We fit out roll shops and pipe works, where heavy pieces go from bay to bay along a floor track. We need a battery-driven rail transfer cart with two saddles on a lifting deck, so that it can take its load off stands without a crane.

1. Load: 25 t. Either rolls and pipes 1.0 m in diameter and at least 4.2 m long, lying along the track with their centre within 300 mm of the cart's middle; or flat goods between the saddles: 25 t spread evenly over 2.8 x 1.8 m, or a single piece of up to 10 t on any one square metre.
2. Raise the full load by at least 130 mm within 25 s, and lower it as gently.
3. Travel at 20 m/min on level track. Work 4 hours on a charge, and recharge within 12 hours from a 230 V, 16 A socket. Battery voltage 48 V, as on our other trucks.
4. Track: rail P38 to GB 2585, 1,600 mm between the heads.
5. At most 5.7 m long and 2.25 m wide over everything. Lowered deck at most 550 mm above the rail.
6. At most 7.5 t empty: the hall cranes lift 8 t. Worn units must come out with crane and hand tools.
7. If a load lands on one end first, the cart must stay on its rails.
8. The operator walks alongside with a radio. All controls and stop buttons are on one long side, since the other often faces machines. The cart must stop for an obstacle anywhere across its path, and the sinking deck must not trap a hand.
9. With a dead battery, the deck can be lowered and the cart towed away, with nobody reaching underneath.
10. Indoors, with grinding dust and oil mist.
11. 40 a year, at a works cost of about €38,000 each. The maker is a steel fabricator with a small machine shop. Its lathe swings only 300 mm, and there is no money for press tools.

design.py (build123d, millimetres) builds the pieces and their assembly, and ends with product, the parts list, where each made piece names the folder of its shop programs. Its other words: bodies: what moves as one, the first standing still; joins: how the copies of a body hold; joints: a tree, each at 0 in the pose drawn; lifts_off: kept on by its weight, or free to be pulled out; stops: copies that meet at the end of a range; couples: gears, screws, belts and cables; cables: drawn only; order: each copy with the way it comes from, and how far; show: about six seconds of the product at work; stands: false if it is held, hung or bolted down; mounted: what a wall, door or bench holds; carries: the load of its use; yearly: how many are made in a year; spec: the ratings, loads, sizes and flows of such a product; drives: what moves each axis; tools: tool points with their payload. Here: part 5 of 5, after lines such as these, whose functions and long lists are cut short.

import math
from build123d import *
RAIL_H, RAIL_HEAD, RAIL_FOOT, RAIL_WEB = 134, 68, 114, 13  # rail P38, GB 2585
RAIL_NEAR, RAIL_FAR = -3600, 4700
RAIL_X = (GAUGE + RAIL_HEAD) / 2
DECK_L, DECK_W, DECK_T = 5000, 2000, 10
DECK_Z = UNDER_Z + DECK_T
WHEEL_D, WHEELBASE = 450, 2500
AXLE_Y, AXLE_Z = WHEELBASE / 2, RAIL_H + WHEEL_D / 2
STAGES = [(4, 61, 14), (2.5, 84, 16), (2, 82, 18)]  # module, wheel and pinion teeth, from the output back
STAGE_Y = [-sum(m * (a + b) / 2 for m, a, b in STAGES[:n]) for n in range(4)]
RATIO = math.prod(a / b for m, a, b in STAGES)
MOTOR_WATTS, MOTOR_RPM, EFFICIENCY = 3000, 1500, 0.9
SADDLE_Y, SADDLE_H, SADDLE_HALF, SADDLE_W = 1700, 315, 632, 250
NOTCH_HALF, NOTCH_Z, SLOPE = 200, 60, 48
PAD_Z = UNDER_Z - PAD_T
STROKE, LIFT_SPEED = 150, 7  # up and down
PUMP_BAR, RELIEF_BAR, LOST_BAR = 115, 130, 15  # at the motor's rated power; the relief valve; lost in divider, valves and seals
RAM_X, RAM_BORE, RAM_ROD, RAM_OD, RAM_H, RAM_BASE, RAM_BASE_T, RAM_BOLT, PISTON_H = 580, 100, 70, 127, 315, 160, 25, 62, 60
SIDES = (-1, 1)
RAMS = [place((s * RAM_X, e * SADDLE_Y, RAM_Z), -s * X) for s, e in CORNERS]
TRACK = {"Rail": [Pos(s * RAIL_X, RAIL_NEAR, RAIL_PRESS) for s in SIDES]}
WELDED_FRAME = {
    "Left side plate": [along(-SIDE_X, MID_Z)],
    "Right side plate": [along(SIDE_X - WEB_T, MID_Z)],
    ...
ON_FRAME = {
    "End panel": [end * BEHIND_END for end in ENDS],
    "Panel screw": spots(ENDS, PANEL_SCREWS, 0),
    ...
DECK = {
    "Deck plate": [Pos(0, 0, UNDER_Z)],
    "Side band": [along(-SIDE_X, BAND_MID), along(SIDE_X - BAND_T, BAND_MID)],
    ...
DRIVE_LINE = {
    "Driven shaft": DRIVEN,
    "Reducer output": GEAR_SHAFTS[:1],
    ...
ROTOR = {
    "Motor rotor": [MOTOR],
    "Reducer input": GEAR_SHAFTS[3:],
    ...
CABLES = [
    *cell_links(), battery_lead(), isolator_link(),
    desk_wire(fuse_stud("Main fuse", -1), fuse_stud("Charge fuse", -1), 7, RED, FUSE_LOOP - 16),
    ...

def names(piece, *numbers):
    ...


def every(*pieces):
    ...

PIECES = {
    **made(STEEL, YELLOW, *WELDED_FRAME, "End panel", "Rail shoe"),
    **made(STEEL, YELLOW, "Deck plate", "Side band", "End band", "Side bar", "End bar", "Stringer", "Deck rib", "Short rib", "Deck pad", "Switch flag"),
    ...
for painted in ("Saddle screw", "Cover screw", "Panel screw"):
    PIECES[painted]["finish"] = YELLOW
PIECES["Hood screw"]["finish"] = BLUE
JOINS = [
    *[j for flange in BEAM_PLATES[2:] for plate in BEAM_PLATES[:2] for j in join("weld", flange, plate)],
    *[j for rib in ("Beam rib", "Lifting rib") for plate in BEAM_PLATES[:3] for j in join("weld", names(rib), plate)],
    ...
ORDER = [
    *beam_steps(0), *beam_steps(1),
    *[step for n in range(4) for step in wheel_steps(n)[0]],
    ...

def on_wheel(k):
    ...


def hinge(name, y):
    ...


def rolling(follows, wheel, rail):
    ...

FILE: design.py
def stage(n, follows, drive, between):
    return {"follows": follows, "drive": drive, "ratio": -STAGES[n][1] / STAGES[n][2], "between": between, "unit": True}


# The load lies on both saddles together, or on the deck between them: spread evenly, or 10 t at most on a square metre, raised or lowered.
# Girders and lift webs then have 245 MPa at most, and the deck sags 7. Its ends are no load area. For travel the load's centre lies between the axles up to 10 t,
# and within 300 of the middle above that: the braked wheels then grip for 0.28 m/s2, and no wheel bears over 92 kN.
PAYLOAD = 25000
PULL = MOTOR_WATTS / (MOTOR_RPM * math.pi / 30) * RATIO * EFFICIENCY / (WHEEL_D / 2000)  # N at the rails
LIFT_PER_BAR = len(RAMS) * math.pi * RAM_BORE**2 / 4 / 10  # N

product = {
    "name": "Battery rail transfer cart, 25 t, with saddles on a lifting deck",
    "yearly": 40,
    "pieces": PIECES,
    "bodies": {
        "track": every(*TRACK),
        "frame": every(*WELDED_FRAME, *ON_FRAME),  # keys, buttons, handles and the brake's plate move inside their units
        "deck": every(*DECK),
        "driven wheels": on_wheel(2) + on_wheel(4) + every(*DRIVE_LINE),  # the gear couplings can tilt, and the rollers roll
        "left idle wheel": on_wheel(1) + ["Idle shaft-1"],
        "right idle wheel": on_wheel(3) + ["Idle shaft-2"],
        "third shaft": ["Reducer third shaft-1"],
        "second shaft": ["Reducer second shaft-1"],
        "rotor": every(*ROTOR),
    },
    "joins": JOINS,
    "joints": [
        # The cart rests on its rails, guided by the wheels' flanges. The track runs on past the length drawn, and has its buffers there
        {"name": "travel", "type": "slide", "on": "track", "moves": "frame", "at": [RAIL_X, AXLE_Y, RAIL_H], "axis": [0, 1, 0], "range": [-2200, 3300], "lifts_off": True},
        {"name": "lift", "type": "slide", "on": "frame", "moves": "deck", "at": [RAIL_X, -SADDLE_Y, PAD_Z], "axis": [0, 0, 1], "range": [0, STROKE]},
        hinge("driven wheels", AXLE_Y), hinge("left idle wheel", -AXLE_Y), hinge("right idle wheel", -AXLE_Y),
        hinge("third shaft", AXLE_Y + STAGE_Y[1]), hinge("second shaft", AXLE_Y + STAGE_Y[2]), hinge("rotor", AXLE_Y + STAGE_Y[3]),
    ],
    # The pistons end their stroke on the barrels' glands, against the relief valve, while the pump runs on.
    "stops": [{"joint": "lift", "at": 0, "between": ["Deck pad-1", "Guide-1"]}, {"joint": "lift", "at": STROKE, "between": ["Cylinder rod-1", "Cylinder barrel-1"]}],
    "couples": [
        rolling("driven wheels", "Wheel-4", "Rail-2"), rolling("left idle wheel", "Wheel-1", "Rail-1"), rolling("right idle wheel", "Wheel-3", "Rail-2"),
        stage(0, "third shaft", "driven wheels", ["Reducer third shaft-1", "Reducer output-1"]),
        stage(1, "second shaft", "third shaft", ["Reducer second shaft-1", "Reducer third shaft-1"]),
        stage(2, "rotor", "second shaft", ["Reducer input-1", "Reducer second shaft-1"]),
    ],
    "drives": [
        {"joint": "travel", "by": ["Motor stator-1", "Motor rotor-1"], "rated": int(PULL), "peak": int(2 * PULL), "speed": 333, "brake": True},
        {"joint": "lift", "by": ["Cylinder barrel-1", "Cylinder rod-1"], "rated": int(LIFT_PER_BAR * (PUMP_BAR - LOST_BAR)),
         "peak": int(LIFT_PER_BAR * (RELIEF_BAR - LOST_BAR)), "speed": LIFT_SPEED, "brake": True},
    ],
    "tools": [{"on": f"Saddle strip-{k}", "at": [0, e * SADDLE_Y, DECK_Z + NOTCH_Z], "payload_kg": PAYLOAD / 2} for k, e in enumerate(SIDES, 1)],
    "carries": [{"on": names("Saddle strip"), "newtons": round(PAYLOAD * 9.81)}],  # on both saddles together: they stand outside the axles
    "cables": CABLES,
    "order": ORDER,
    "show": [{"light": True, "seconds": 0.2}, {"move": {"travel": RAIL_NEAR + DECK_L / 2}, "seconds": 1}, {"move": {"lift": STROKE}, "seconds": 1},
             {"move": {"travel": RAIL_FAR - DECK_L / 2}, "seconds": 2}, {"move": {"lift": 0}, "seconds": 1}, {"move": {"travel": 0}, "seconds": 1.3}],
    "stands": False,
    "mounted": names("Rail"),  # clipped to the workshop's floor
    "spec": {"size": [None, None, DECK_Z + SADDLE_H], "grams": 7142000, "volts": 48, "watts": MOTOR_WATTS, "run_hours": 4},
}
